A field-robotics laboratory needs a small tracked ground robot as a common base for sensor trials. Students drive it by radio over grass, gravel and ramps, in rain and mud, and change its sensors weekly. It must travel in a car boot, be lifted by one person, and stop and stay put when its stop button is pressed, even on a slope.

The laboratory owns these, and the robot must take them:
- BB-2590 battery packs: 28.8 V, 250 Wh, 10 A, 127 × 112 × 62 mm, 1.4 kg, with a six-pole socket in one end.
- A pair of climbing arms, 300 mm long, fitted at the front for some trials. Each has a 10 mm hexagon stub, 15 mm long, drawn in by an M6 screw.
- A 12 V dome network camera, 110 mm across, on three M4 screws at 32 mm radius.

| Target | Value |
|---|---|
| Volume | 20 a year |
| Length, width, height with aerial | at most 800, 450, 300 mm |
| Mass, ready to run, no payload | at most 20 kg |
| Payload on top | 10 kg (100 N) |
| Speed on the flat | at least 1.8 m/s |
| Slope, loaded | climb 35°, and hold it without power |
| Turning | on the spot on grass, loaded |
| Ground clearance | at least 25 mm |
| Electrical power | 400 W at 28.8 V, for at least 1 h |
| Torque for the arms | 90 N·m for short lifts |
| Weather | rain, splashes, mud; stones against the belly |
| Pack change | without tools |
| Build cost, without packs and camera | at most $20,000 |
| Tooling, all together | at most $15,000 |

The maker is a small robotics firm. It prints plastics, machines and assembles in house, and can buy casting, moulding, sheet metal, gear cutting, heat treatment, coating, extrusion, rubber parts and circuit boards from local suppliers.

---

**1. What slope, grass and arms ask**

I size for the limits: 20 kg plus 10 kg, or 294 N.
- Slope: 294 × sin 35° = 169 N, or 84 N per belt. At the belt's 80.2 mm pitch radius that is 6.8 N·m per drive wheel.
- Turning on grass: with a friction of 0.7, 504 mm between axles and 332 mm between belts, each belt pulls 0.7 × 294 × 504 / (4 × 332) = 78 N, or 6.3 N·m.
- Arms: folded back under the robot, a 300 mm arm may carry all of it: 294 × 0.3 = 88 N·m.
- Drop: I take three times the weight on one wheel, about 900 N. The printed spokes must still be worked out for it.

**2. Track drives that leave the front axle free**

The arms want an axle straight through the front wheels, so no motor can sit on that line. A motor inside the wheel loses too: with brake and gearhead it is 119 mm long, and only 69 mm lie between side plate and hub end. The two track motors therefore lie end to end across the hull, 113 mm behind the axle. Together they take 238 of the 246 mm inside width.

Each is a 150 W brushless motor with a 15:1 planetary gearhead. That alone gives at most 0.43 × 15 = 6.5 N·m, too little for the slope. An ANSI 25 chain from 12 to 28 teeth makes it 35:1.
- Rated: 0.18 × 35 × 0.82 = 5.2 N·m. Peak, at the 16 A limit: about 12 N·m.
- Speed: 8,700 / 35 = 249 rpm, or 2.1 m/s.
- Brake, spring-applied: 0.4 × 35 = 14 N·m without power.
- Chain pull at peak: 12.4 N·m / 28.4 mm = 437 N.

The motors slide in slots to take up chain wear. The chain runs in grease behind a gasketed cover with a lip seal.

The hollow 7075 hub turns in three 6805 bearings, two of them next to the overhung wheel. The arms' axle runs in plain bushes inside it.

**3. Arm drive under a low roof**

The roof's underside is only 22 mm above the axle, and a strain-wave gearhead of this torque is 70 mm across. It sits 52.5 mm away, behind and below. One gear pair across that distance that keeps the torque would be two 35-tooth gears of module 1.5. Their tips reach 119 mm above ground, against a roof at 113. Three small gears of 25, 25 and 21 teeth fit.

The ratio is 360 × 25/21 = 428.6, so the peak is 0.43 × 428.6 × 0.6, or about 110 N·m. A clutch slips at 127 N·m to save the teeth from blows. The gears run between two plates, in bushes and the gearhead's own bearing, which keeps tooth forces off the hub bearings. The frame hangs on the axle, and one M4 screw in a roof rib, 84 mm behind it, takes the torque: 127 / 0.084 = 1.5 kN.

The axle is 42CrMo4, hardened to 44 HRC. At its socketed ends, 16 mm outside and 11.5 mm across the hexagon's corners, 110 N·m gives about 190 MPa in shear.

**4. Belts that stay on in a skid turn**

A smooth belt would slip when wet, so the belt is toothed: 96 teeth at 15.75 mm on wheels with 32 grooves. Its 48 guide lugs, 17 mm high, run in a channel in each wheel and take the side push. Aramid cords hold the pitch; a printed belt would have none. So the belt is moulded in TPU over wound cords, and one mould serves both sides.

That mould is where the tooling money goes. A wheel mould would need side cores for the lug channel, for 80 wheels a year. The wheels are printed in PA12 instead, one shape for all four places; only the metal parts inside them differ.

Acetal rails stand 0.2 mm off the tooth tips, above and below, and carry the belt between the wheels. The idler slides 6 mm forward for fitting and 8 mm back for tension. An M4 screw moves it and four M4 bolts clamp it.

**5. Packs inside the left belt**

One pack gives 10 × 28.8 = 288 W, so 400 W needs two. On the bay floor they would take room from the payload. The belt loop has 124 mm between upper and lower lugs, and a pack is 112 mm high. Two packs end to end take 264 mm of the 346 mm between the wheels.

One pack in each loop would balance the robot, but needs two cradles, guards and leads. I put both on the left and accept the offset: 2.8 × 164 / 16 = 29 mm, so the left belt carries about 59% of the weight. Two thumb screws free the guard.

**6. A hull for twenty a year**

Casting would spend the tooling money again, so the hull is milled 6061. In one piece it would start as a 33 kg billet. Split into front housing, bay floor and rear housing it takes about 20 kg of stock. Two 5 mm side plates, pocketed to 1.5 mm, join the three on dowels. The belly is one 2 mm sheet that carries all boards in the hull, so they come out together. Seven inner supports take a stone's push.

The payload plate is folded 2 mm sheet, screwed to both side plates, with three spacers under its middle. The whip aerial bends over, to stay low.

**7. Power and stopping**

The power board joins the packs through diodes, and the drivers draw less above 9 A per pack. The stop button cuts the motor supply and lets all brakes fall, without the computer. How far the loaded robot then runs on down a ramp hangs on its grip, and is to be tested with the better cleats still to come. Diodes keep braking energy out of the packs, so two resistors under the rear roof burn it.

**Making**
- Milled 6061: hull, chain covers, idler holders, gear frame.
- Turned: hubs, carriers, bearing holders, stub axles.
- Laser-cut sheet: belly tray, payload plate. Foam and NBR gaskets are laser-cut too.
- Sawn stock: shelf angles.
- Printed PA12: wheels, cradle, guard.
- Hobbed, hardened and ground 16MnCr5: gears.
- Bought: motors, bearings, chains, seals, computer, radio, converter.

**Assembly and service**
1. Hang the arm drive in the front housing, its torque screw slack.
2. Line up nose tube, housings and floor with their gaskets; close them with side plates that already carry the motors.
3. Slide in the arm axle, then the hub cartridges; tighten the torque screw.
4. Fit sprockets, chains and covers, then idler slides, shelves, rails and cradle.
5. Lay each belt round its two loose wheels, push all three on together, tension and clamp.
6. Fit brake resistors, aerials, switches and payload socket, then plug in the loaded tray and close it. Its leads have 80 mm of spare length, so it can be lowered and unplugged.
7. Add payload, packs and guard. No cable crosses a turning joint.

**Check**
- Size: met. 686 mm long (694 with the idlers fully back), 406 wide, 252 high at the aerial, against 800, 450 and 300.
- Mass: estimated at 16 kg; a piece-by-piece sum comes nearer 18.3 kg. Both are under 20, but the second by less than a tenth, so this stays open; to be weighed.
- Payload, 10 kg: met at rest. Even without its spacers the plate sees 100 × 246 / 4 / 93 mm³ = 66 MPa, and yields at about 190. For bumps, the plate is to be load-tested.
- Speed: met by calculation, 2.1 m/s against 1.8.
- Slope: missed, for want of grip in hand. The brakes hold, 14 against 6.8 N·m. The climb is above the 5.2 N·m rating, so the motors stand it only for a time. How long must be worked out; if the laboratory's ramps, which it has yet to tell us, take longer, stronger motors are needed. A motor that gets hot there loses torque, and the robot could roll back onto someone; so the drivers must drop both track brakes as soon as either motor's encoder shows a belt starting to run back against its command, and keep them down until the student has let go of the stick and pushes it again; letting go alone doesn't lift them. This control isn't in the model yet; it is to be tested on a ramp, loaded. Grip is to be tested too, and has nothing in hand: at the 0.7 I take for grass it is 0.7 × 294 × cos 35° = 169 N, just the slope's pull. Cleats that grip better must still be worked out before release, in shape, height and spacing, by pull tests on wet grass and ramps; the model doesn't have them yet. They will make turning harder.
- Turning on grass: met in bursts only. At 6.3 N·m the motors stand it at most (5.2/6.3)² = 68% of the time. Better cleats will lower that: a tenth more grip takes 6.9 N·m and leaves (5.2/6.9)² = 57%, so a fixed share of 60% would be too much. The drivers must therefore work the share out from the current that each motor draws, and allow 60% at most, which is also still to be added; the motors' thermistors back them up.
- Clearance: met, 31 mm under the belly's screw heads, against 25.
- Power: met, 2 × 9 × 28.8 = 518 W, and 500 Wh / 400 W = 1.25 h.
- Arms: the drive gives 110 N·m for short lifts, against 90, and only 26 N·m continuously. At 110 N·m the middle gear's bushes carry about 29 MPa, which is high, and the teeth 5.9 kN. Both must be checked against their permitted loads, and stronger bushes or wider gears chosen if need be; then these lifts are to be tested. The axle ends 6 mm inside the belts' outer edges, so arms without a boss would foul the belts. The laboratory must be asked; the axle may have to grow.
- Weather and stones: to be tested.
- Pack change: met; two knurled screws free the guard, and each pack slides 7 mm off its plug and out by hand.
- Camera: met; three M4 screws at 32 mm radius hold it, and a 20 W converter feeds its 6 W at 12 V.
- Volume and cost: not costed; the milled and bought parts and the belt mould must still be priced against the two limits. Printed wheels, shared parts, split billets and a single mould serve the cost aims.

design.py (build123d, millimetres) builds the pieces and their assembly, and ends with product, the parts list, where each made piece names the folder of its shop programs. Its other words: bodies: what moves as one, the first standing still; joins: how the copies of a body hold; joints: a tree, each at 0 in the pose drawn; stops: copies that meet at the end of a range; couples: gears, screws, belts and cables; rolls: how it runs on the floor; cables: drawn only; order: each copy with the way it comes from, and how far; show: about six seconds of the product at work; along: threaded on before the wire is fixed; bends: pressed aside as the other moves; carries: the load of its use; yearly: how many are made in a year; spec: the ratings, loads, sizes and flows of such a product; drives: what moves each axis; tools: tool points with their payload. Part 1 of 4:

FILE: design.py
"""Skid-steer tracked research robot with a dome camera. It faces -y; its left side is +x.

Hull members share the hull's datum: the ground under its middle. Every round piece of the running gear is built
about its own axis, with Z pointing away from the hull.
"""
from math import acos, asin, cos, degrees, pi, radians, sin, tan

from build123d import *


# ---------------------------------------------------------------- belts and wheels
HALF_WIDTH, AXLE_Z = 203, 91
TOOTH_PITCH, WHEEL_TEETH, BELT_TEETH, CLEATS = 15.75, 32, 96, 36
BELT_LENGTH = BELT_TEETH * TOOTH_PITCH
WHEELBASE = (BELT_TEETH - WHEEL_TEETH) * TOOTH_PITCH / 2
AXLE_Y = WHEELBASE / 2
CORD_R = WHEEL_TEETH * TOOTH_PITCH / (2 * pi)
BELT_W, BELT_T, WHEEL_R = 74, 3, 79
BELT_X = HALF_WIDTH - BELT_W
CLEAT_H, CLEAT_ROOT, CLEAT_TIP, CLEAT_END_R, CLEAT_PHASE = 9, 5, 2.5, 5, -7.5
TOOTH_H, TOOTH_ROOT, TOOTH_TIP, TOOTH_END_R = 4.5, 6, 3, 3.5
LUG_X, LUG_T, LUG_W, LUG_H = 175.5, 5.5, 24, 17
PLY_W, PLY_T, FLIGHT_W = 66, 0.6, 1  # the tension cords, and the mould's ribs that they are wound on
WHEEL_X, WHEEL_W, RIM_W = 145, 41.5, 43.5
RIM_R, RING_R, RING_T, FLANGE_RIB_T = 71.5, 57, 2, 4
GROOVE_H, GROOVE_MOUTH, GROOVE_FLOOR, LUG_PLAY = 5, 7.5, 4, 0.8
SPOKES, SPOKE_T, SPOKE_SWEEP, SPOKE_BOW = 16, 2.2, 22, 4
WHEEL_HUB_R, HUB_RING_R, HUB_FACE_X = 24.5, 23, 187
CARRIER_D, CARRIER_FLANGE_D, CARRIER_FLANGE_X, CARRIER_FLANGE_T = 32, 49, 148.5, 3.5
WHEEL_SCREWS, WHEEL_SCREW_R, WHEEL_PILOT = 6, 20.4, 2.7
COLLAR_D, COLLAR_T, BOSS_D, BOSS_BORE, BOSS_X = 38, 7, 23, 16, 197

# ---------------------------------------------------------------- hull
HULL_X, PLATE_T = 123, 5
PLATE_X = HULL_X + PLATE_T
PLATE_R, PLATE_REAR_Y, PLATE_BOTTOM_Z = 70, 228, 32
PLATE_HEEL_R, PLATE_WEB, POCKET_R = 30, 1.5, 5.5
PLATE_POCKETS = [(-78, -10, 59, 117), (-6, 62, 59, 117), (66, 136, 59, 147), (140, 200, 59, 109), (24, 62, 121, 147), (140, 164, 113, 147),
                 (-246, -108, 131, 147), (-92, 20, 133, 147), (-218, -184, 68, 110), (170, 270, 124, 138)]  # y0, y1, z0, z1
PAYLOAD_TAPS = [(171 + 25 * k, z) for k in range(5) for z in (118, 144)]
SEAL_Z, FOAM_T, FOAM_GAP, GASKET_W, SHIM_D, TRAY_T = 36, 1.5, 1, 11, 6, 2  # closed-cell foam, squeezed by a third
TRAY_Z = SEAL_Z - FOAM_GAP - TRAY_T
FRONT_Y, STEP_Y, DECK_Z, LEDGE_Y, LEDGE_T = -278, -40, 115, -294, 3
WALL, END_WALL, SKIN, CHEEK_R, CORNER_R = 2.5, 3.5, 2, 25, 10.5
PAD_W, PAD_H, PAD_L, NOSE_PAD_Y = 6, 4, 26, -311
EAR_W, EAR_Y, EAR_R = 13, -314, 3.5
FLOOR_Z, REAR_Y, BACK_Y, REAR_Z, REAR_BEVEL = 52, 228, 278, 104, 10
REAR_LUGS_X, REAR_LUG_W, REAR_SEAM_X, CAP_Y = (28.5, 54.5, 110), 11, 47, 258
REAR_END_WALL, REAR_CORNER_R, REAR_STEP_Z, REAR_ROOF = 12, 8.5, 89, 2.5
ROOF_RIB_Y, ROOF_RIB_W, ROOF_RIB_Z, ROOF_PILLAR_X, ROOF_PILLAR_L = -168, 8, 96, -20, 14
FLOOR_RIBS_Y, FLOOR_RIB_W, FLOOR_RIB_H, PILLARS_X, PILLAR_R = (-26, 64, 153), 4, 3, (-40, 40), 4.5  # they carry the tray
LANDS_Y, LAND_W, DRAINS_Y, DRAIN_D = [(STEP_Y, -10), (56, 81), (145, 168), (194, REAR_Y)], 13, (-34, 220), 5
WINDOW_W, WINDOW_Z = 184, 44
NOSE_Y, NOSE_Z, NOSE_D, NOSE_FLANGE_D, NOSE_FLANGE_T = -292, 88.8, 46, 57, 6
NOSE_BORE = 42
NOSE_SCREW_R, NOSE_SCREW_ANGLES = 25.5, (130, 190, 222, 254, 286)
RIM_INSET, SMALL_BOSS_R, BIG_BOSS_R = 5.5, 5.5, 8.5
RIM_X = HULL_X - RIM_INSET
FRONT_RIBS_Y, FLOOR_HULL_Y, FRONT_ENDS_X, RIM_ENDS_X = (-175, -88), (-16, 75, 200), (-20, 20), (-40, 40)
FRONT_TRAY_SCREWS = ([(s * RIM_X, y) for s in (-1, 1) for y in (FRONT_Y + RIM_INSET, *FRONT_RIBS_Y)]
                     + [(x, FRONT_Y + RIM_INSET) for x in FRONT_ENDS_X] + [(ROOF_PILLAR_X, ROOF_RIB_Y)])
PILLARS = [(x, y) for x in PILLARS_X for y in FLOOR_RIBS_Y]
FLOOR_TRAY_SCREWS = [(s * RIM_X, y) for s in (-1, 1) for y in (*FLOOR_RIBS_Y, 210)] + PILLARS
DRAINS = [(s * (HULL_X - LAND_W / 2), y) for s in (-1, 1) for y in DRAINS_Y]
REAR_TRAY_SCREWS = [(x, BACK_Y - RIM_INSET) for x in (-RIM_X, *RIM_ENDS_X, RIM_X)]
TRAY_SCREWS = FRONT_TRAY_SCREWS + FLOOR_TRAY_SCREWS + REAR_TRAY_SCREWS
FRONT_HULL_SCREWS = [(FRONT_Y + 5, 56), (FRONT_RIBS_Y[0], 74), (FRONT_RIBS_Y[0], 102),
                     (FRONT_RIBS_Y[1], 60), (FRONT_RIBS_Y[1], 104)]
FLOOR_HULL_SCREWS = [(y, (SEAL_Z + FLOOR_Z) / 2) for y in FLOOR_HULL_Y]
REAR_HULL_SCREWS = [(240, 58), (268, 58), (250, 85)]
HULL_SCREWS = FRONT_HULL_SCREWS + FLOOR_HULL_SCREWS + REAR_HULL_SCREWS
FRONT_DOWEL, FLOOR_DOWEL, REAR_DOWEL = (FRONT_RIBS_Y[1], 82), (163, (SEAL_Z + FLOOR_Z) / 2), (254, 68)  # they set the seams' gaps
DOWELS, DOWEL_D, DOWEL_L, DOWEL_DEPTH = [FRONT_DOWEL, FLOOR_DOWEL, REAR_DOWEL], 4, 10, 5.5
TRAY_TAP, HULL_TAP, LUG_TAP = 7, 7, 7  # depths of thread
TIP_ROOM = 1  # behind the screws that run right through a side plate

# ---------------------------------------------------------------- shelves, rails and battery cradle
SHELF_W, SHELF_H, SHELF_T, SHELF_SCREW_Z = 46, 25, 3, 40.5
SHELF_Z = PLATE_BOTTOM_Z + SHELF_T
SHORT_SHELF_Y, SHORT_SHELF_L, LONG_SHELF_Y, LONG_SHELF_L, RAIL_PITCH = -112.5, 150, 75, 223, 22.5
SHORT_RAIL_HOLES = [k * RAIL_PITCH for k in range(-3, 4)]
LONG_RAIL_HOLES = [k * RAIL_PITCH for k in (-1, 0, 1)] + [-102, 102]
SHORT_SHELF_HOLES, LONG_SHELF_HOLES = (-60, -20, 20, 60), (-100, -60, -20, 20, 60, 100)
RAIL_SCREWS_Y = [SHORT_SHELF_Y + y for y in SHORT_RAIL_HOLES] + [LONG_SHELF_Y + y for y in LONG_RAIL_HOLES]
SHELF_SCREWS_Y = [SHORT_SHELF_Y + y for y in SHORT_SHELF_HOLES] + [LONG_SHELF_Y + y for y in LONG_SHELF_HOLES]
RAIL_T, RAIL_H, RAIL_ENDS, RAIL_RAMP, RAIL_TAP = 12, 15.3, (-190, 185), 6, 8.5
RAIL_X = PLATE_X + SHELF_W - RAIL_T / 2
SUPPORT_T, SUPPORT_Z, SUPPORT_H, SUPPORT_L, SUPPORT_SLOT = 10, 151, 14.3, 490, (18, 7.5)
SUPPORT_SCREW_Z, SUPPORT_SCREWS_Y = 156.5, (-164, -21, 76, 174)
SPARE_TAPS = [(y, SUPPORT_SCREW_Z) for y in (-7, 6, 89)] + [(-68, 124)]
SUPPORT_SLOTS_Y = (-212, -188, -140, -116, -92, -68, -44, 3, 27, 51, 101, 125, 149, 198, 222)
PACK_L, PACK_H, PACK_T, PACK_GAP, CRADLE_Y = 127, 112, 62, 10, 31  # BB-2590 packs
PACK_SOCKET, PACK_PIN_D, PACK_PIN_R, CONTACT_RISE = (21, 16, 7), 1.6, 4.8, 30  # BB-2590 socket: outside, insert, depth
CRADLE_T, CRADLE_PLAY, CRADLE_LIP, CRADLE_L, PACK_STROKE = 5, 0.3, 24, 236, 7
PACK_X, PACK_Z = PLATE_X + CRADLE_T, SHELF_Z + PACK_H / 2
CRADLE_SCREWS, FOOT_SCREWS = [(-27, 126), (15, 126)], [(CRADLE_Y + y, 49) for y in (-14, 14)]
CONTACT_D, CONTACT_T, CONTACT_SEAL_T, CONTACT_GAP = 30, 6, 3, 2  # foam, squeezed by 27 to 33% over the packs' play
LEAD_Z, LEAD_D, SLEEVE_D, DUCT_D = 46.5, 6.2, 6.5, 6
BRANCH_D, BRANCH_R = 5, 12  # the duct of the rear pack's two cores, and its bends
GUARD_T, GUARD_STOP, THUMB_SCREWS_Z = 2.7, 24, (PACK_Z - 20, PACK_Z + 20)

# ---------------------------------------------------------------- track drive
CHAIN_PITCH, CHAIN_LINKS, BIG_TEETH, SMALL_TEETH, CHAIN_SPAN, CHAIN_TILT = 6.35, 56, 28, 12, 113.1, -2  # ANSI 25
ROLLER_D, CHAIN_INSIDE, CHAIN_OUTSIDE, LINK_H, SPROCKET_T, CHAIN_X = 3.3, 3.2, 6.6, 5.8, 2.8, 136.2
SPROCKET_X = CHAIN_X + SPROCKET_T / 2
SPROCKET_TIP, TIP_LEAD, BIG_HUB_D, SMALL_HUB_D = 1.4, (1.6, 0.4), 36, 16.5  # the hubs clear the link plates, ANSI B29.1
CHAIN_PHASE = -CHAIN_TILT * BIG_TEETH / 360
MOTOR_SPIN = CHAIN_TILT + (CHAIN_PHASE + 1) * 360 / SMALL_TEETH
GEARHEAD_D, GEARHEAD_L, MOTOR_D, MOTOR_L, BRAKE_D, BRAKE_L = 42, 38, 40, 56, 36, 25  # the brake's cap holds the encoder too
MOTOR_PILOT, MOTOR_SCREW_R, MOTOR_SHAFT_D, MOTOR_KEY_X, SET_SCREW_X = 20, 17.5, 10, 132.5, 131.6
SET_SCREW_M, SET_SCREW_L = 3, 3
MOTOR_AHEAD, MOTOR_BACK, MOTOR_WAY = 0.5, 3.5, 46.5  # the motor slides along its chain, to take up 2% of wear
CORD_D, CORD_GROOVE_W, CORD_GROOVE_H, MOTOR_RING_D = 1.5, 2.1, 1.2, 49  # O-rings
HOLDER_D, HOLDER_L, HOLDER_FLANGE_D, HOLDER_FLANGE_T, HOLDER_SCREW_R, HOLDER_WAIST = 42, 38, 58, 3.5, 24.6, 34
HUB_BEARING, IDLER_BEARING = (25, 28.8, 37, 7), (15, 17.9, 24, 5)  # 6805, 6802: bore, inner ring, outside, width
HUB_X, HUB_COLLAR_D, HUB_COLLAR_T, HUB_BORE, HUB_THREAD_X = 86, 28.5, 1.2, 16.5, 186
HUB_D, HUB_SEAT_D, IDLER_SEAT_D = HUB_BEARING[0], HUB_BEARING[2] - 0.02, IDLER_BEARING[2] - 0.01  # the outer rings are pressed in
INNER_BEARING_X, COLLAR_X = PLATE_X - HOLDER_L, PLATE_X + HOLDER_FLANGE_T
HUB_BEARINGS_X = (INNER_BEARING_X, COLLAR_X - 2 * HUB_BEARING[3], COLLAR_X - HUB_BEARING[3])  # a pair stands next to the wheel
HUB_CLIP, STUB_CLIP = (23.9, 28.6, 1.2), (14.3, 17.6, 1)  # DIN 471: groove, outside, thickness
MOTOR_KEY, HUB_KEY = (3, 10, 1.8), (4, 45, 2.5)  # DIN 6885: width, length, depth in the shaft
HUB_KEY_X = COLLAR_X + 0.3 + HUB_KEY[1] / 2
COVER_R, COVER_TAIL_R, COVER_H, COVER_WALL, COVER_EAR_R, COVER_EAR_OUT = 33, 22, 14.7, 2.5, 4.6, 4.7
COVER_SPAN = CHAIN_SPAN + MOTOR_BACK
SHAFT_SEAL, SEAL_BOSS_D, SEAL_LIP = (32, 42, 4), 46, 1
GASKET_T, GASKET_GAP, STOP_PAD_D = 1, 0.8, 5.4  # the cover stands on pads, which squeeze its gasket by a fifth
COVER_X = PLATE_X + GASKET_GAP

# ---------------------------------------------------------------- idlers
SLIDE_ENDS, SLIDE_W, SLIDE_T, SLIDE_AHEAD, SLIDE_BACK, SLIDE_BOSS_D, SLIDE_BOSS_H = (-43, 44.5), 42, 7, 6, 8, 28, 17.5
SLOTS = [(x, y) for x in (-30, 30) for y in (-15, 15)]  # over the whole travel a key reaches the bolts between the spokes
CLAMP_BOLTS = [(AXLE_Y + x + (SLIDE_BACK - SLIDE_AHEAD) / 2, AXLE_Z + y) for x, y in SLOTS]
TENSION_LUG_AT, TENSION_LUG_L, TENSION_LUG_W, TENSION_LUG_H, TENSION_LUG_HOLES = 39.5, 7, 15, 15.5, (-4, 4)
TENSION_X, TENSION_TAP, TENSION_NUT_H, NOTCH_PLAY = 117.5, 20.5, 3.2, 0.5  # inboard of the belt, where a driver reaches from behind
TENSION_LUG_Y = AXLE_Y + TENSION_LUG_AT
TENSION_NUT_Y = TENSION_LUG_Y - TENSION_LUG_L / 2 - TENSION_NUT_H - 0.1
STUB_D, STUB_HEAD_D, STUB_HEAD_T, IDLER_BEARINGS_X, STUB_END_X, STUB_HOLE = 17, 20, 2, (146, 170), 178, (8, 44)
CAP_THREAD, CAP_SPIGOT, CAP_RECESS, CAP_SOCKET = 26, 8, 8, (8, 5)  # M26 x 1, turned by a hexagon key

# ---------------------------------------------------------------- flipper drive
MODULE, GEAR_TEETH, PINION_TEETH, BACKLASH, GEAR_W, TRAIN_TILT = 1.5, 25, 21, 0.12, 28, -58
PINION_TILT = TRAIN_TILT + 6 * 360 / GEAR_TEETH
IDLER_SPAN, PINION_SPAN = MODULE * GEAR_TEETH, MODULE * (GEAR_TEETH + PINION_TEETH) / 2
FLIPPER_D, FLIPPER_AF, SOCKET_AF, SOCKET_DEPTH, DRAW_TAP, BUSH_L = 16, 18, 10, 15, 10, 12  # an M6 screw draws each flipper into its socket
PINION_AF, HEX_PLAY, IDLER_BORE, JOURNAL_D, PINION_JOURNAL_D, GEAR_BUSH_D, PINION_BUSH_D = 16, 0.1, 18, 25, 15, 28, 17
BUSH_TIGHT = 0.04  # sintered bushes come s7 outside, for H7 bores
GEAR_PLATE_X, GEAR_PLATE_T, GEAR_PLAY, POST_D, POST_SPIGOT, POST_TAP = 38, 8, 0.5, 12, (8, 3), 10
POST_X = GEAR_PLATE_X + GEAR_PLATE_T
GEAR_X = POST_X + GEAR_PLAY
BUSH_PLATE_X = GEAR_X + GEAR_W + GEAR_PLAY
GEARBOX_X = BUSH_PLATE_X + GEAR_PLATE_T
GEAR_PLATE_OUTLINE = [(-19, 19), (62, 19), (76, 5), (88, 5), (88, -30), (67, -51), (-6, -51), (-19, -38)]  # from the flipper axle
BUSH_PLATE_OUTLINE = [(-19, 19), (36, 19), (70, -15), (70, -51), (-6, -51), (-19, -38)]
POSTS, TORQUE_SCREW, TORQUE_TAP = [(-262, 60), (-224, 102), (-190, 53)], (GEAR_PLATE_X + GEAR_PLATE_T / 2, ROOF_RIB_Y), 12
REDUCER_D, REDUCER_L, REDUCER_PILOT, REDUCER_SCREW_R, FIRST_STAGE_L = 70, 42, 30, 28, 20
ENCODER_D, ENCODER_L, ENCODER_FLANGE_T, ENCODER_SCREW_R, MAGNET_L = 22, 12, 2, 17.5, 6  # on the idler, which turns as the axle does
INSIDE_X = HULL_X - END_WALL

# ---------------------------------------------------------------- electronics
BOARD_T, BOARD_R, STANDOFF_H, STANDOFF_D, STANDOFF_TAP = 1.6, 2, 6, 4.2, 4
BOARD_Z = TRAY_Z + STANDOFF_H
DRIVER_SIZE, DRIVERS_AT = (68, 72), [(-72, -94), (0, -94), (72, -94)]  # right, flipper, left
POWER_SIZE, POWER_AT, POWER_HOLES = (190, 74), (0, 19), [(-91, 33), (91, 33), (-76, -33), (68, -33), (0, 0)]
COMPUTER_SIZE, COMPUTER_AT = (100, 72), (45, 108.5)
SWITCH_SIZE, SWITCH_AT = (50, 50), (-62, 188)
SENSOR_SIZE, SENSOR_AT = (40, 34), (-58, 108)
RADIO_SIZE, RADIO_AT = (96, 28), (0, 250)
DRIVER_SUPPLY_X, DRIVER_BUS_X, DRIVER_MOTOR_AT, DRIVER_SENSOR_AT, DRIVER_ANGLE_AT = 10, -16, (25, -6), (-29.5, 9), (-25.5, 23.5)  # sockets
POWER_PAYLOAD_X = -29  # socket on the front edge
POWER_REAR_X = {"on": -80, "switch": -66, "resistors": -27, "radio": -12, "bus": 24, "computer": 56, "stop": 78}  # sockets on the rear edge
HEAT_PAD, HEAT_PAD_AT = (26, 28, 4.5), (52, 30)  # under the packs' diodes
RESISTOR, RESISTOR_HOLES, RESISTOR_AT, RESISTOR_SEAT, RESISTOR_TAP = (38, 25, 12), 30, (85, 257), (62, 96), 5  # SOT-227; seat: x, z
POWER_SWITCH_X = -66
BUTTON_X, BUTTON_Z, BUTTON_D, AERIAL_Z, AERIAL_THREAD, CAP_STUD = 75, 72, 16, 76, 10, 12
AERIAL_X, AERIAL_Y, AERIAL_BEND_Z, AERIAL_R, AERIAL_TIP, AERIAL_D = -104, 294, 170, 78, 28, (10.5, 7)
AERIAL_STUD_X = -94
CAP_D, CAP_H = 32, 4

# ---------------------------------------------------------------- payload
DECK_PLATE_Y, DECK_PLATE_L, DECK_PLATE_Z, DECK_PLATE_T, FLANGE_Z, BEND_R = -179.5, 180, 133, 2, 162, 2
GRID_X, GRID_Y, GRID_COUNT, GRID_HOLE = 29.5, 25.5, 7, 5.5
CLINCH_D = 6.4  # holes under the adapter
SPACERS, SPACER_AF, SPACER_STUD = [(x, ROOF_RIB_Y) for x in (-60, 0, 60)], 7, 6  # under the plate's middle
FLANGE_SCREWS = [(DECK_PLATE_Y + y, 154) for y in (-80, 80)]
ADAPTER_X, ADAPTER_W, ADAPTER_L, ADAPTER_T = -GRID_X / 2, 4 * GRID_X, 177, 4
ADAPTER_Z = DECK_PLATE_Z + DECK_PLATE_T
ADAPTER_TOP = ADAPTER_Z + ADAPTER_T
ADAPTER_HOLES = [(a * 1.5 * GRID_X, b * 3 * GRID_Y) for a in (-1, 1) for b in (-1, 1)]
CAMERA_AT, CAMERA_FOOT = (-12.5, -211.5), (102, 6)
CAMERA_SCREW_R = 32
CAMERA_BASE = [(6, 53.5, 2, 0), (9, 55, 2, 0), (17, 53, 2.3, 3), (26, 48.5, 3, 8)]  # z, half width, fullness, forward lean
CAMERA_COVER = [(26.7, 48.2, 3, 8), (37, 45, 3, 8), (47, 39.5, 2.9, 10), (53, 33, 2.8, 12), (56, 25, 2.6, 13)]
BUBBLE_AT, BUBBLE_R, CAMERA_WELLS, WELL_Z = (0, -21, 49), 22, [(-33, -33), (33, -33)], 27
BEZEL_W, BEZEL_LIFT = 2.5, (0, -0.5, 1)
PIGTAIL, PIGTAIL_D = [(-20, 40, 12), (-24, 70, 23), (-28, 98, 28), (-37, 117, 23), (-52, 122.5, 20)], 6  # from the camera's foot
INTERFACE_SIZE, INTERFACE_AT, INTERFACE_RISE = (80, 42), (-5, -114), 12
INTERFACE_HOLES = [(a * 21, b * 17) for a in (-1, 1) for b in (-1, 1)]
INTERFACE_Z = ADAPTER_Z + INTERFACE_RISE
CONVERTER, TERMINAL, TERMINAL_X = (50.8, 25.4, 10.2), (8, 15, 10), 33
CONVERTER_PINS = [(10.16, y) for y in (2.54, -2.54, -10.16)] + [(-10.16, y) for y in (10.16, 0, -10.16)]  # 2 x 1 inch standard
STRIP_Y, STRIP_L, STRIP_W, STRIP_T, STRIP_SCREWS_X = -52, 172, 20, 4, (-80, -55, 32, 80)
SOCKET_X, SOCKET_FLANGE, SOCKET_HOLES, SOCKET_SHELL = -16, (39.2, 12.5, 1.5), 33.3, (27.5, 10.7)  # DA-15 flange and rear shell, MIL-DTL-24308
SOCKET_WAY = tuple(size + 0.5 for size in SOCKET_SHELL)
STRIP_SEAT_Y, STRIP_SEAT_T, STRIP_RING = -65, 10, (42, 15)  # the middle of the O-ring's groove
PLUG_H, PLUG_EAR_H, BOOT_H = 27, 7, 22
SCREW_LOCK_H, SCREW_LOCK_AF, SCREW_LOCK_TAP = 5, 5, 4  # they hold the socket while the plug is out
COUPLER_AT = (CAMERA_AT[0] + PIGTAIL[-1][0], CAMERA_AT[1] + PIGTAIL[-1][1], ADAPTER_TOP + PIGTAIL[-1][2])

# ---------------------------------------------------------------- screws: ISO 4762, 7380, 10642
THREAD_PITCH = {3: 0.5, 4: 0.7, 5: 0.8, 6: 1}
CLEARANCE = {3: 3.4, 4: 4.5, 5: 5.5}
CAP_HEAD, BUTTON_HEAD, SUNK_HEAD = {3: 5.5, 4: 7, 5: 8.5}, {3: (5.7, 1.65)}, {3: 6.72, 4: 8.96, 5: 11.2}
KEY_AF = {3: 2, 4: 2.5, 5: 4}
EDGE = 0.4  # lead-in chamfer
HEX_PILOT, CHIP_ROOM = 0.2, 2  # a broached hexagon's pilot is wider than its flats, and deeper

UP = (Align.CENTER, Align.CENTER, Align.MIN)
DOWN = (Align.CENTER, Align.CENTER, Align.MAX)
SIDES = (-1, 1)  # right, left


def polar(r, angle, centre=(0, 0)):
    return centre[0] + r * cos(radians(angle)), centre[1] + r * sin(radians(angle))


def ring_of(r, count, start=0, centre=(0, 0)):
    return [polar(r, start + 360 * k / count, centre) for k in range(count)]


def turned_by(points, angle, centre):
    a = radians(angle)
    return [(centre[0] + u * cos(a) - v * sin(a), centre[1] + u * sin(a) + v * cos(a)) for u, v in points]


def corners(size, inset=4):
    """Mounting holes of a board."""
    return [(a * (size[0] / 2 - inset), b * (size[1] / 2 - inset)) for a in (-1, 1) for b in (-1, 1)]


def two_ears(size):
    return [(a * (size[0] / 2 - 4), 0) for a in (-1, 1)]


# Places in the side view, as (y, z)
FRONT_AXLE, REAR_AXLE = (-AXLE_Y, AXLE_Z), (AXLE_Y, AXLE_Z)
MOTOR_AT, MOTOR_SLOT_AT = (polar(CHAIN_SPAN + shift, CHAIN_TILT, FRONT_AXLE) for shift in (0, (MOTOR_BACK - MOTOR_AHEAD) / 2))
IDLER_AT = polar(IDLER_SPAN, TRAIN_TILT, FRONT_AXLE)
PINION_AT = polar(PINION_SPAN, PINION_TILT, IDLER_AT)
MOTOR_SCREWS, HOLDER_SCREWS = ring_of(MOTOR_SCREW_R, 4, CHAIN_TILT, MOTOR_AT), ring_of(HOLDER_SCREW_R, 4, 45, FRONT_AXLE)
REDUCER_SCREWS, ENCODER_SCREWS = ring_of(REDUCER_SCREW_R, 4, 45 + PINION_TILT, PINION_AT), ring_of(ENCODER_SCREW_R, 2, 0, IDLER_AT)
NOSE_SCREWS = [polar(NOSE_SCREW_R, a, (NOSE_Y, NOSE_Z)) for a in NOSE_SCREW_ANGLES]
COVER_EARS = ([polar(COVER_R + COVER_EAR_OUT, a) for a in (100, 180, 260)]
              + [(COVER_SPAN / 2, s * ((COVER_R + COVER_TAIL_R) / 2 + COVER_EAR_OUT)) for s in SIDES]
              + [polar(COVER_TAIL_R + COVER_EAR_OUT + 1, a, (COVER_SPAN, 0)) for a in (-50, 50)])
COVER_SCREWS = turned_by(COVER_EARS, CHAIN_TILT, FRONT_AXLE)
TENSION_LUG_SCREWS = [(TENSION_LUG_Y, AXLE_Z + z) for z in TENSION_LUG_HOLES]
SHELF_SCREWS, SUPPORT_SCREWS = [(y, SHELF_SCREW_Z) for y in SHELF_SCREWS_Y], [(y, SUPPORT_SCREW_Z) for y in SUPPORT_SCREWS_Y]
FRONT_TIPS, FLOOR_TIPS = [p for p in SHELF_SCREWS if p[0] < STEP_Y], [p for p in SHELF_SCREWS if p[0] > STEP_Y]
PLATE_M3 = HOLDER_SCREWS + COVER_SCREWS + CRADLE_SCREWS + FOOT_SCREWS + SUPPORT_SCREWS + SPARE_TAPS
PLATE_M4 = CLAMP_BOLTS + FLANGE_SCREWS + SHELF_SCREWS

# Places in the plan, as (x, y)
BOARD_SCREWS = [(at[0] + x, at[1] + y) for at, holes in
                [*((at, corners(DRIVER_SIZE)) for at in DRIVERS_AT), (POWER_AT, POWER_HOLES),
                 (COMPUTER_AT, corners(COMPUTER_SIZE)), (SWITCH_AT, two_ears(SWITCH_SIZE)),
                 (SENSOR_AT, two_ears(SENSOR_SIZE)), (RADIO_AT, two_ears(RADIO_SIZE))] for x, y in holes]
REAR_LUG_TAPS = [(s * x, REAR_Y + REAR_BEVEL / 2) for s in SIDES for x in REAR_LUGS_X]
PAD_TAP_X = HULL_X - PAD_W - 3
REAR_PAD_TAPS, DECK_PAD_TAPS = ([(s * PAD_TAP_X, y) for s in SIDES] for y in (CAP_Y + 4, -57))
LEDGE_TAPS = [(s * x, y) for s in SIDES for x, y in ((PAD_TAP_X, -289), (PAD_TAP_X, -310), (104, -284))]
RESISTORS = [(s * RESISTOR_AT[0], RESISTOR_AT[1]) for s in SIDES]
RESISTOR_SCREWS = [p for at in RESISTORS for p in ring_of(RESISTOR_HOLES / 2, 2, 0, at)]
SOCKET_SCREWS_X = [SOCKET_X + s * SOCKET_HOLES / 2 for s in SIDES]
ADAPTER_BOLTS = [(ADAPTER_X + x, DECK_PLATE_Y + y) for x, y in ADAPTER_HOLES]
CAMERA_SCREWS = ring_of(CAMERA_SCREW_R, 3, 90, CAMERA_AT)
INTERFACE_SCREWS = [(INTERFACE_AT[0] + x, INTERFACE_AT[1] + y) for x, y in INTERFACE_HOLES]


# ================================================================ features that recur
def on(side, x, at, spin=0):
    """A place x out from the centre line on that side, at (y, z), with Z pointing outward."""
    return Plane((side * x, *at), (0, *polar(1, spin)), (side, 0, 0)).location


def at_height(points, z):
    return [(x, y, z) for x, y in points]


def from_below(points, z):
    return [Location((x, y, z), (180, 0, 0)) for x, y in points]


def from_both_ends(points):
    return [on(s, HULL_X, p) for s in SIDES for p in points]


def from_behind(x, z, y=BACK_Y):
    return Plane((x, y, z), (1, 0, 0), (0, 1, 0)).location


def along_x(x, z):
    return Plane((x, 0, z), (0, 1, 0), (1, 0, 0)).location


def drilled(places, d, depth):
    with Locations(*places):
        Cylinder(d / 2, depth, align=DOWN, mode=Mode.SUBTRACT)


def core_depth(m, depth):
    return depth + 2 * THREAD_PITCH[m]


def tapped(places, m, depth):
    """Blind threads, with the core drilled on past them."""
    drilled(places, m, depth)
    drilled(places, m - THREAD_PITCH[m], core_depth(m, depth))


def countersunk(places, m, depth):
    drilled(places, CLEARANCE[m], depth)
    with Locations(*places):
        Cone(CLEARANCE[m] / 2, SUNK_HEAD[m] / 2, (SUNK_HEAD[m] - CLEARANCE[m]) / 2, align=DOWN, mode=Mode.SUBTRACT)


def seat(places, d, depth):
    """A bore with a lead-in."""
    drilled(places, d, depth)
    with Locations(*places):
        Cone(d / 2, d / 2 + EDGE, EDGE, align=DOWN, mode=Mode.SUBTRACT)


def stepped(start, steps, bore=False):
    """The (diameter, z) line of a turned outside or bore from its (diameter, end) steps, with its corners chamfered."""
    way, line = -1 if bore else 1, []
    for k, (d, end) in enumerate(steps):
        begin = steps[k - 1][1] if k else start
        drops = [way * (d - steps[j][0]) if 0 <= j < len(steps) else d for j in (k - 1, k + 1)]
        broken = [drop >= 1.9 and end - begin >= 1.9 for drop in drops]
        line += [(d - way * 2 * EDGE, begin), (d, begin + EDGE)] if broken[0] else [(d, begin)]
        if 0.1 < drops[1] < 0.5:  # the lead-in of a press seat
            line += [(d, end - 1)]
        else:
            line += [(d, end - EDGE), (d - way * 2 * EDGE, end)] if broken[1] else [(d, end)]
    return line


def half_section(outside, inside=None):
    """The face that a turned piece is revolved from."""
    inside = inside or [(0, outside[0][1]), (0, outside[-1][1])]
    with BuildSketch(Plane.XZ) as section:
        Polygon(*[(d / 2, z) for d, z in outside + inside[::-1]], align=None)
    return section.sketch


def span(x0, x1, y0, y1, r=0):
    """A rectangle between its edges."""
    with BuildSketch() as sketch:
        with Locations(((x0 + x1) / 2, (y0 + y1) / 2)):
            RectangleRounded(x1 - x0, y1 - y0, r) if r else Rectangle(x1 - x0, y1 - y0)
    return sketch.sketch


def bossed_pocket(y0, y1, half, radii, bosses):
    """A hull pocket with a radius at its front and rear corners, that runs round its ((x, y), r) screw bosses."""
    with BuildSketch() as pocket:
        add(span(-half, half, y0, y1))
        for at, r in bosses:
            with Locations(at):
                Circle(r, mode=Mode.SUBTRACT)
        square = [v for v in pocket.vertices() if abs(abs(v.X) - half) < 0.01 and min(abs(v.Y - y0), abs(v.Y - y1)) < 0.01]
        fillet([v for v in pocket.vertices() if v not in square], radii[1])
        for y, r in zip((y0, y1), radii):
            fillet([v for v in pocket.vertices() if abs(abs(v.X) - half) < 0.01 and abs(v.Y - y) < 0.01], r)
    return pocket.sketch


def oval(r1, r2, length):
    """Two circles, at the origin and along X, and their common tangents."""
    lean = degrees(acos((r1 - r2) / length))
    with BuildSketch() as sketch:
        with BuildLine():
            ThreePointArc(polar(r1, lean), (-r1, 0), polar(r1, -lean))
            Line(polar(r1, -lean), polar(r2, -lean, (length, 0)))
            ThreePointArc(polar(r2, -lean, (length, 0)), (length + r2, 0), polar(r2, lean, (length, 0)))
            Line(polar(r2, lean, (length, 0)), polar(r1, lean))
        make_face()
    return sketch.sketch


def hexagon(af):
    with BuildSketch() as sketch:
        RegularPolygon(af / 2, 6, major_radius=False)
    return sketch.sketch


def key_seat(key, d, z, tight=0.02):
    """The outline of a shaft's keyway (P9), on its floor on the +X side."""
    with BuildSketch(Plane((d / 2 - key[2], 0, z), (0, 0, 1), (1, 0, 0))) as sketch:
        SlotOverall(key[1], key[0] - tight)
    return sketch.sketch


def keyway_top(key, d):
    return d / 2 + key[0] - key[2] + 0.3


def hub_keyway(key, d):
    return span(0, keyway_top(key, d), -key[0] / 2, key[0] / 2)


# ================================================================ belts and wheels
def on_belt(run):
    """The place on the belt's inside, run mm along its cord from the top of the front wheel, with Y pointing out."""
    half, run = divmod(run % BELT_LENGTH, BELT_LENGTH / 2)
    turn = degrees(max(run - WHEELBASE, 0) / CORD_R)
    return Rot(0, 0, 180 * half) * Pos(min(run, WHEELBASE) - AXLE_Y, 0) * Rot(0, 0, -turn) * Pos(0, WHEEL_R)


def belt_rib(root, tip, height, end_r, margin):
    """A cleat or tooth across the belt, standing toward +Y, with its ends rounded off."""
    with BuildPart() as rib:
        with BuildSketch():
            Polygon((-root / 2, -1), (root / 2, -1), (root / 2, 0), (tip / 2, height), (-tip / 2, height), (-root / 2, 0), align=None)
        extrude(amount=BELT_W)
        with BuildSketch(Plane.YZ) as across:
            add(span(-2, height, margin, BELT_W - margin))
            fillet(across.vertices().group_by(Axis.X)[-1], end_r)
        extrude(amount=root, both=True, mode=Mode.INTERSECT)
    return rib.part


def make_belt_cord():
    """The wound cords, drawn as one ply"""
    with BuildPart() as ply:
        with BuildSketch(Plane.XY.offset((BELT_W - PLY_W) / 2)):
            SlotCenterToCenter(WHEELBASE, 2 * CORD_R + PLY_T)
            SlotCenterToCenter(WHEELBASE, 2 * CORD_R - PLY_T, mode=Mode.SUBTRACT)
        extrude(amount=PLY_W)
    return ply.part


def make_belt():
    cleat = Pos(0, BELT_T) * belt_rib(CLEAT_ROOT, CLEAT_TIP, CLEAT_H, CLEAT_END_R, 0.5)
    tooth = Rot(0, 0, 180) * belt_rib(TOOTH_ROOT, TOOTH_TIP, TOOTH_H, TOOTH_END_R, 1.5)
    with BuildPart() as lug:
        with BuildSketch(Plane.XY.offset(LUG_X - BELT_X)):
            add(span(-LUG_W / 2, LUG_W / 2, LUG_W / 2 - LUG_H, 1))
            with Locations((0, LUG_W / 2 - LUG_H)):
                Circle(LUG_W / 2)
            add(span(-LUG_W, LUG_W, 1, LUG_W), mode=Mode.SUBTRACT)
        extrude(amount=LUG_T)
    with BuildPart() as belt:
        with BuildSketch():
            SlotCenterToCenter(WHEELBASE, 2 * (WHEEL_R + BELT_T))
            SlotCenterToCenter(WHEELBASE, 2 * WHEEL_R, mode=Mode.SUBTRACT)
        extrude(amount=BELT_W)
        add([on_belt(CLEAT_PHASE + k * BELT_LENGTH / CLEATS) * cleat for k in range(CLEATS)])
        add([on_belt((k + 0.5) * TOOTH_PITCH) * tooth for k in range(BELT_TEETH)])
        add([on_belt(k * TOOTH_PITCH) * lug.part for k in range(1, BELT_TEETH, 2)])
        add(make_belt_cord(), mode=Mode.SUBTRACT)
        with BuildSketch():
            with Locations(*[on_belt(k * TOOTH_PITCH) for k in range(0, BELT_TEETH, 2)]):
                add(span(-FLIGHT_W / 2, FLIGHT_W / 2, -1, CORD_R - WHEEL_R))
        extrude(amount=BELT_W, mode=Mode.SUBTRACT)
    return belt.part


def make_wheel():
    root, tip = WHEEL_HUB_R - 1, RING_R - RING_T / 2
    with BuildSketch() as spoke:
        with BuildLine():
            arc = ThreePointArc(polar(root, -SPOKE_SWEEP), polar((root + tip) / 2, SPOKE_BOW - SPOKE_SWEEP), polar(tip, 0))
            offset(arc, SPOKE_T / 2 - 0.15, side=Side.BOTH)
        make_face()
    with BuildSketch() as groove:
        Polygon((WHEEL_R - GROOVE_H, -GROOVE_FLOOR / 2), (WHEEL_R, -GROOVE_MOUTH / 2), (WHEEL_R, GROOVE_MOUTH / 2),
                (WHEEL_R - GROOVE_H, GROOVE_FLOOR / 2), align=None)
    channel = LUG_X - LUG_PLAY - WHEEL_X
    with BuildPart() as wheel:
        with BuildSketch():
            Circle(WHEEL_HUB_R)
            with PolarLocations(0, SPOKES):
                add(spoke.sketch)
        extrude(amount=WHEEL_W)
        # rim and ring; their ribs are thicker where they carry the outer flange
        for start, end, rib in ((0, channel, SPOKE_T), (channel, RIM_W, FLANGE_RIB_T)):
            with BuildSketch(Plane.XY.offset(start)):
                Circle(WHEEL_R)
                Circle(RIM_R, mode=Mode.SUBTRACT)
                Circle(RING_R)
                Circle(RING_R - RING_T, mode=Mode.SUBTRACT)
                with PolarLocations(0, SPOKES):
                    add(span(tip, RIM_R + 1, -rib / 2, rib / 2))
                with PolarLocations(0, WHEEL_TEETH, 180 / WHEEL_TEETH):
                    add(groove.sketch, mode=Mode.SUBTRACT)
            extrude(amount=end - start)
        with Locations((0, 0, WHEEL_W)):
            Cylinder(HUB_RING_R, HUB_FACE_X - WHEEL_X - WHEEL_W + 1, align=UP)
        # channel for the belt's guide lugs
        with BuildSketch(Plane.XY.offset(channel)):
            Circle(WHEEL_R + 1)
            Circle(WHEEL_R - LUG_H - 1, mode=Mode.SUBTRACT)
        extrude(amount=LUG_T + 2 * LUG_PLAY, mode=Mode.SUBTRACT)
        # seat of the carrier
        flange = CARRIER_FLANGE_X + CARRIER_FLANGE_T - WHEEL_X
        Cylinder(CARRIER_FLANGE_D / 2 + 0.8, flange, align=UP, mode=Mode.SUBTRACT)
        drilled([(0, 0, WHEEL_W + 4)], 2 * HUB_RING_R - 5, 4)
        seat(from_below([(0, 0)], flange), CARRIER_D + 0.3, WHEEL_W)
        drilled(from_below(ring_of(WHEEL_SCREW_R, WHEEL_SCREWS, 30), flange), WHEEL_PILOT, 15)
    return wheel.part


# ================================================================ hull
def side_outline():
    top, back = AXLE_Z + PLATE_R, PLATE_REAR_Y + PLATE_R
    chin = 180 + degrees(asin((AXLE_Z - PLATE_BOTTOM_Z) / PLATE_R))
    with BuildSketch() as sketch:
        with BuildLine():
            ThreePointArc((-AXLE_Y, top), polar(PLATE_R, 180, FRONT_AXLE), polar(PLATE_R, chin, FRONT_AXLE))
            FilletPolyline(polar(PLATE_R, chin, FRONT_AXLE), (back, PLATE_BOTTOM_Z), (back, AXLE_Z), radius=PLATE_HEEL_R)
            RadiusArc((back, AXLE_Z), (PLATE_REAR_Y, top), -PLATE_R)
            Line((PLATE_REAR_Y, top), (-AXLE_Y, top))
        make_face()
        # notch for the tension lug
        half = TENSION_LUG_W / 2 + NOTCH_PLAY
        add(span(TENSION_LUG_Y - TENSION_LUG_L / 2 - SLIDE_AHEAD - NOTCH_PLAY, back + 5, AXLE_Z - half, AXLE_Z + half, r=1), mode=Mode.SUBTRACT)
    return sketch.sketch


def motor_slots():
    """For the pilot of a track motor and its four screws, along the chain."""
    with BuildSketch() as sketch:
        for places, width in (([MOTOR_SLOT_AT], MOTOR_PILOT + 0.1), (ring_of(MOTOR_SCREW_R, 4, CHAIN_TILT, MOTOR_SLOT_AT), CLEARANCE[3])):
            with Locations(*places):
                SlotCenterToCenter(MOTOR_AHEAD + MOTOR_BACK, width, rotation=CHAIN_TILT)
    return sketch.sketch


def side_plate(battery_lead):
    """X runs aft and Y up; Z = 0 is the face toward the bay."""
    with BuildPart() as plate:
        extrude(side_outline(), PLATE_T)
        with BuildSketch(Plane.XY.offset(PLATE_WEB)):
            for pocket in PLATE_POCKETS:
                add(span(*pocket, r=POCKET_R))
        extrude(amount=PLATE_T, mode=Mode.SUBTRACT)
        seat(at_height([FRONT_AXLE], PLATE_T), HOLDER_D, PLATE_T)
        extrude(motor_slots(), PLATE_T, mode=Mode.SUBTRACT)
        drilled(at_height(DOWELS, PLATE_T), DOWEL_D, PLATE_T)
        countersunk(at_height(HULL_SCREWS, PLATE_T), 4, PLATE_T)
        countersunk(at_height(NOSE_SCREWS, PLATE_T), 3, PLATE_T)
        for m, places in ((3, PLATE_M3), (4, PLATE_M4), (5, PAYLOAD_TAPS)):
            drilled(at_height(places, PLATE_T), m, PLATE_T)
        if battery_lead:
            drilled([(CRADLE_Y, LEAD_Z, PLATE_T)], LEAD_D, PLATE_T)
    return plate.part


def make_left_side_plate():
    return side_plate(battery_lead=True)


def make_right_side_plate():
    with BuildPart() as plate:
        add(side_plate(battery_lead=False))
        mirror(about=Plane.XY, mode=Mode.REPLACE)
    return plate.part


ROOF_FRONT, ROOF_REAR = ROOF_RIB_Y - ROOF_RIB_W / 2, ROOF_RIB_Y + ROOF_RIB_W / 2


def front_pocket(front=FRONT_Y + WALL, rear=STEP_Y - WALL):
    bosses = [((s * RIM_X, y), BIG_BOSS_R) for s in SIDES for y in FRONT_RIBS_Y] + [((x, FRONT_Y + RIM_INSET), SMALL_BOSS_R) for x in FRONT_ENDS_X]
    radii = (CHEEK_R if front < ROOF_FRONT else CORNER_R, CORNER_R)
    return bossed_pocket(front, rear, INSIDE_X, radii, [(at, r) for at, r in bosses if front < at[1] < rear])


def drive_compartment():
    """Up to the roof's rib, round the pillar that carries the tray."""
    with BuildSketch() as room:
        add(front_pocket())
        with Locations((ROOF_PILLAR_X, ROOF_RIB_Y)):
            SlotOverall(ROOF_PILLAR_L, ROOF_RIB_W - 0.6, mode=Mode.SUBTRACT)
    return room.sketch


def thin_roof():
    """All of the front housing's roof but its rib and the seat of the connector strip."""
    between_bosses = RIM_X - BIG_BOSS_R - 2
    with BuildSketch() as roof:
        for front, boss, rear in zip((FRONT_Y + WALL, ROOF_REAR), FRONT_RIBS_Y, (ROOF_FRONT, STRIP_SEAT_Y)):
            add(front_pocket(front, boss - BIG_BOSS_R - 0.5))
            add(span(-between_bosses, between_bosses, boss - 4 * CORNER_R, rear, r=CORNER_R))
    return roof.sketch


def deck_outline():
    """With the ledge that lies on the nose tube, and its ears over the tube's flanges."""
    with BuildSketch() as deck:
        add(span(-HULL_X, HULL_X, EAR_Y, STEP_Y))
        add(span(EAR_W - HULL_X, HULL_X - EAR_W, EAR_Y - 10, LEDGE_Y, r=EAR_R), mode=Mode.SUBTRACT)
    return deck.sketch


DECK_PADS_Y = (STEP_Y - PAD_L, NOSE_PAD_Y)
MOTOR_WAY_DEPTH = HULL_X - RIM_X + BIG_BOSS_R


def cable_window(y0, y1):
    with Locations((0, (y0 + y1) / 2, SEAL_Z)):
        Box(WINDOW_W, y1 - y0, WINDOW_Z - SEAL_Z, align=UP, mode=Mode.SUBTRACT)


def make_front_housing():
    with BuildPart() as housing:
        extrude(Pos(0, 0, SEAL_Z) * span(-HULL_X, HULL_X, FRONT_Y, STEP_Y), DECK_Z - SEAL_Z)
        extrude(Pos(0, 0, DECK_Z) * deck_outline(), -LEDGE_T)
        with Locations(*[(s * (HULL_X - PAD_W / 2), y + PAD_L / 2, DECK_Z) for s in SIDES for y in DECK_PADS_Y]):
            Box(PAD_W, PAD_L, PAD_H, align=UP)
        # drive compartment, with a rib across it and a thicker roof under the connector strip
        extrude(Pos(0, 0, SEAL_Z) * drive_compartment(), ROOF_RIB_Z - SEAL_Z, mode=Mode.SUBTRACT)
        extrude(Pos(0, 0, ROOF_RIB_Z) * front_pocket(ROOF_REAR), DECK_Z - STRIP_SEAT_T - ROOF_RIB_Z, mode=Mode.SUBTRACT)
        extrude(Pos(0, 0, ROOF_RIB_Z) * thin_roof(), DECK_Z - SKIN - ROOF_RIB_Z, mode=Mode.SUBTRACT)
        cable_window(STEP_Y - WALL - 1, STEP_Y)
        extrude(Pos(SOCKET_X, STRIP_Y, DECK_Z) * socket_way(), -STRIP_SEAT_T, mode=Mode.SUBTRACT)
        extrude(Pos(SOCKET_X, STRIP_Y, DECK_Z) * strip_groove(), -CORD_GROOVE_H, mode=Mode.SUBTRACT)
        # ends
        seat(from_both_ends([FRONT_AXLE]), HOLDER_D, HULL_X - HUB_X + 3)
        drilled(from_both_ends([MOTOR_SLOT_AT]), MOTOR_WAY, MOTOR_WAY_DEPTH)
        with BuildSketch(*[Plane(place) for place in from_both_ends([MOTOR_SLOT_AT])]):
            Circle((MOTOR_RING_D + CORD_D + CORD_GROOVE_W) / 2)
            Circle((MOTOR_RING_D + CORD_D - CORD_GROOVE_W) / 2, mode=Mode.SUBTRACT)
        extrude(amount=-CORD_GROOVE_H, mode=Mode.SUBTRACT)
        tapped(from_both_ends(FRONT_HULL_SCREWS), 4, HULL_TAP)
        drilled(from_both_ends([FRONT_DOWEL]), DOWEL_D, DOWEL_DEPTH)
        drilled(from_both_ends(FRONT_TIPS), CLEARANCE[4], TIP_ROOM)
        # deck and sealing face
        countersunk([(*TORQUE_SCREW, DECK_Z)], 4, DECK_Z - ROOF_RIB_Z)
        tapped(at_height(SPACERS + DECK_PAD_TAPS, DECK_Z), 4, LUG_TAP)
        drilled(at_height(LEDGE_TAPS, DECK_Z), 4, LEDGE_T)
        tapped(from_below(FRONT_TRAY_SCREWS, SEAL_Z), 3, TRAY_TAP)
        tapped([(x, STRIP_Y, DECK_Z) for x in STRIP_SCREWS_X], 3, TRAY_TAP)
    return housing.part


NOSE_OUTSIDE = stepped(-HULL_X, [(NOSE_FLANGE_D, NOSE_FLANGE_T - HULL_X), (NOSE_D, HULL_X - NOSE_FLANGE_T), (NOSE_FLANGE_D, HULL_X)])
NOSE_TAPS, NOSE_TOP = [polar(NOSE_SCREW_R, a) for a in NOSE_SCREW_ANGLES], DECK_Z - LEDGE_T - NOSE_Z


def make_nose_tube():
    with BuildPart() as tube:
        revolve(half_section(NOSE_OUTSIDE, [(NOSE_BORE, -HULL_X), (NOSE_BORE, HULL_X)]), Axis.Z)
        # one flat lies against the front housing, the other under its ledge
        for flat in (span(FRONT_Y - NOSE_Y, NOSE_D, -NOSE_D, NOSE_D), span(-NOSE_D, NOSE_D, NOSE_TOP, NOSE_D)):
            extrude(flat, HULL_X, both=True, mode=Mode.SUBTRACT)
        drilled(at_height(NOSE_TAPS, HULL_X) + from_below(NOSE_TAPS, -HULL_X), 3, NOSE_FLANGE_T)
    return tube.part


FLOOR_ENDS = (STEP_Y + FOAM_GAP, REAR_Y - FOAM_GAP)


def floor_pocket():
    """Between the lands that take the screws and drains, round the pillars."""
    with BuildSketch() as pocket:
        add(span(-INSIDE_X, INSIDE_X, FLOOR_ENDS[0] + WALL, FLOOR_ENDS[1] - WALL))
        for s in SIDES:
            for y0, y1 in LANDS_Y:
                add(span(s * HULL_X - LAND_W, s * HULL_X + LAND_W, y0, y1), mode=Mode.SUBTRACT)
        rows = pocket.vertices().group_by(Axis.Y)
        fillet(rows[0] + rows[-1] + [v for v in pocket.vertices() if abs(v.X) > RIM_X], POCKET_R)
        with Locations(*PILLARS):
            Circle(PILLAR_R, mode=Mode.SUBTRACT)
    return pocket.sketch

def floor_panels():
    """The panels between the ribs; the first rib is one with the front wall."""
    with BuildSketch() as panels:
        add(floor_pocket())
        for y in FLOOR_RIBS_Y:
            add(span(-HULL_X, HULL_X, y - FLOOR_RIB_W / 2 if y > FLOOR_RIBS_Y[0] else STEP_Y, y + FLOOR_RIB_W / 2), mode=Mode.SUBTRACT)
        for side in SIDES:
            fillet([v for v in panels.vertices() if any(abs(v.Y - y - side * FLOOR_RIB_W / 2) < 0.01 for y in FLOOR_RIBS_Y)
                    and abs(v.X) < RIM_X], POCKET_R)
    return panels.sketch


def make_bay_floor():
    with BuildPart() as floor:
        extrude(Pos(0, 0, SEAL_Z) * span(-HULL_X, HULL_X, *FLOOR_ENDS), FLOOR_Z - SEAL_Z)
        extrude(Pos(0, 0, SEAL_Z) * floor_pocket(), FLOOR_Z - SKIN - FLOOR_RIB_H - SEAL_Z, mode=Mode.SUBTRACT)
        extrude(Pos(0, 0, SEAL_Z) * floor_panels(), FLOOR_Z - SKIN - SEAL_Z, mode=Mode.SUBTRACT)
        for y in FLOOR_ENDS:
            cable_window(y - WALL - 1, y + WALL + 1)
        tapped(from_below(FLOOR_TRAY_SCREWS, SEAL_Z), 3, TRAY_TAP)
        tapped(from_both_ends(FLOOR_HULL_SCREWS), 4, HULL_TAP)
        drilled(from_both_ends([FLOOR_DOWEL]), DOWEL_D, DOWEL_DEPTH)
        drilled(from_both_ends(FLOOR_TIPS), CLEARANCE[4], TIP_ROOM)
        drilled([on(1, HULL_X, p) for p in FOOT_SCREWS], CLEARANCE[3], TIP_ROOM)
        drilled([on(1, HULL_X, (CRADLE_Y, LEAD_Z))], LEAD_D, END_WALL)
        drilled(at_height(DRAINS, FLOOR_Z), DRAIN_D, FLOOR_Z - SEAL_Z)
    return floor.part


REAR_FRONT, REAR_ROOF_FRONT = REAR_Y + WALL, REAR_Y + REAR_BEVEL + 1


def rear_pocket(front, half=HULL_X - REAR_END_WALL):
    posts = [((x, BACK_Y - RIM_INSET), SMALL_BOSS_R) for x in RIM_ENDS_X]
    return bossed_pocket(front, BACK_Y - WALL, half, (REAR_CORNER_R, REAR_CORNER_R), posts)


def rear_bays():
    """From and to in x, of the bevels between the lugs."""
    lugs = sorted(s * x for s in SIDES for x in REAR_LUGS_X)
    return [(a + REAR_LUG_W / 2, b - REAR_LUG_W / 2) for a, b in zip(lugs, lugs[1:])]


def make_rear_housing():
    with BuildPart() as housing:
        extrude(Pos(0, 0, SEAL_Z) * span(-HULL_X, HULL_X, REAR_Y, BACK_Y), REAR_Z - SEAL_Z)
        with Locations(*[(s * (HULL_X - PAD_W / 2), (REAR_Y + BACK_Y) / 2, REAR_Z) for s in SIDES]):
            Box(PAD_W, BACK_Y - REAR_Y, PAD_H, align=UP)
        for x0, x1 in rear_bays():
            with BuildSketch(Plane.YZ.offset(x0)):
                Polygon((REAR_Y, REAR_Z), (REAR_Y, REAR_Z - REAR_BEVEL), (REAR_Y + REAR_BEVEL, REAR_Z), align=None)
            extrude(amount=x1 - x0, mode=Mode.SUBTRACT)
        with BuildSketch(Plane.XZ.offset(-BACK_Y)):
            Polygon((REAR_SEAM_X - EDGE, REAR_Z), (REAR_SEAM_X, REAR_Z - EDGE), (REAR_SEAM_X + EDGE, REAR_Z), align=None)
        extrude(amount=BACK_Y - REAR_Y, mode=Mode.SUBTRACT)
        # radio compartment, with seats for the brake resistors in its roof
        extrude(Pos(0, 0, SEAL_Z) * rear_pocket(REAR_FRONT), REAR_STEP_Z - SEAL_Z, mode=Mode.SUBTRACT)
        extrude(Pos(0, 0, SEAL_Z) * rear_pocket(REAR_ROOF_FRONT), RESISTOR_SEAT[1] - SEAL_Z, mode=Mode.SUBTRACT)
        extrude(Pos(0, 0, SEAL_Z) * rear_pocket(REAR_ROOF_FRONT, RESISTOR_SEAT[0]), REAR_Z - REAR_ROOF - SEAL_Z, mode=Mode.SUBTRACT)
        tapped(from_below(RESISTOR_SCREWS, RESISTOR_SEAT[1]), 4, RESISTOR_TAP)
        cable_window(REAR_Y, REAR_Y + WALL + 1)
        drilled([(0, CAP_Y, REAR_Z)], CAP_STUD + 0.5, REAR_ROOF)
        drilled([from_behind(x, BUTTON_Z) for x in (BUTTON_X, POWER_SWITCH_X)], BUTTON_D + 0.2, WALL)
        tapped([from_behind(s * TENSION_X, AXLE_Z) for s in SIDES], 4, TENSION_TAP)
        drilled([from_behind(AERIAL_STUD_X, AERIAL_Z)], AERIAL_THREAD + 0.2, WALL)
        tapped(at_height(REAR_LUG_TAPS + REAR_PAD_TAPS, REAR_Z), 4, LUG_TAP)
        tapped(from_below(REAR_TRAY_SCREWS, SEAL_Z), 3, TRAY_TAP)
        tapped(from_both_ends(REAR_HULL_SCREWS), 4, HULL_TAP)
        drilled(from_both_ends([REAR_DOWEL]), DOWEL_D, DOWEL_DEPTH)
    return housing.part


def tray_outline():
    return span(-HULL_X + 0.3, HULL_X - 0.3, FRONT_Y, BACK_Y, r=2)


def make_electronics_tray():
    with BuildPart() as tray:
        extrude(tray_outline(), TRAY_T)
        drilled(at_height(TRAY_SCREWS, TRAY_T), CLEARANCE[3], TRAY_T)
        drilled(at_height(BOARD_SCREWS, TRAY_T), STANDOFF_D, TRAY_T)
        drilled(at_height(DRAINS, TRAY_T), DRAIN_D, TRAY_T)
    return tray.part


def make_tray_gasket():
    with BuildPart() as gasket:
        with BuildSketch():
            add(tray_outline())
            add(span(GASKET_W - HULL_X, HULL_X - GASKET_W, FRONT_Y + GASKET_W, BACK_Y - GASKET_W, r=4), mode=Mode.SUBTRACT)
            # strips to the pillars, and rings round the drains
            with Locations(*[(0, y) for y in (ROOF_RIB_Y, *FLOOR_RIBS_Y)]):
                Rectangle(2 * RIM_X, GASKET_W)
            with Locations(*DRAINS):
                Circle(LAND_W / 2 - 0.5)
                Circle(DRAIN_D / 2, mode=Mode.SUBTRACT)
            with Locations(*TRAY_SCREWS):
                Circle(SHIM_D / 2, mode=Mode.SUBTRACT)
        extrude(amount=FOAM_T)
    return gasket.part


def make_seam_gasket():
    """Between the bay floor and each housing, round the cable window."""
    with BuildPart() as gasket:
        with BuildSketch():
            add(span(-HULL_X, HULL_X, 0, FLOOR_Z - SEAL_Z))
            add(span(-WINDOW_W / 2, WINDOW_W / 2, -2, WINDOW_Z - SEAL_Z, r=1), mode=Mode.SUBTRACT)
        extrude(amount=FOAM_T)
    return gasket.part


# ================================================================ shelves, rails and battery cradle
def on_upright(points, middle=0):
    return [on(1, SHELF_T, (y - middle, z - PLATE_BOTTOM_Z)) for y, z in points]


def shelf_holes(rail_holes, plate_holes):
    """The countersunk ones, as (places, thread)."""
    return [([Pos(RAIL_X - PLATE_X, y, SHELF_T) for y in rail_holes], 3), (on_upright([(y, SHELF_SCREW_Z) for y in plate_holes]), 4)]


# for the cradle's foot and the packs' lead, as (places, diameter); they stay empty on the right
CRADLE_HOLES = [(on_upright(FOOT_SCREWS, LONG_SHELF_Y), CLEARANCE[3]), (on_upright([(CRADLE_Y, LEAD_Z)], LONG_SHELF_Y), SLEEVE_D + 1.5)]
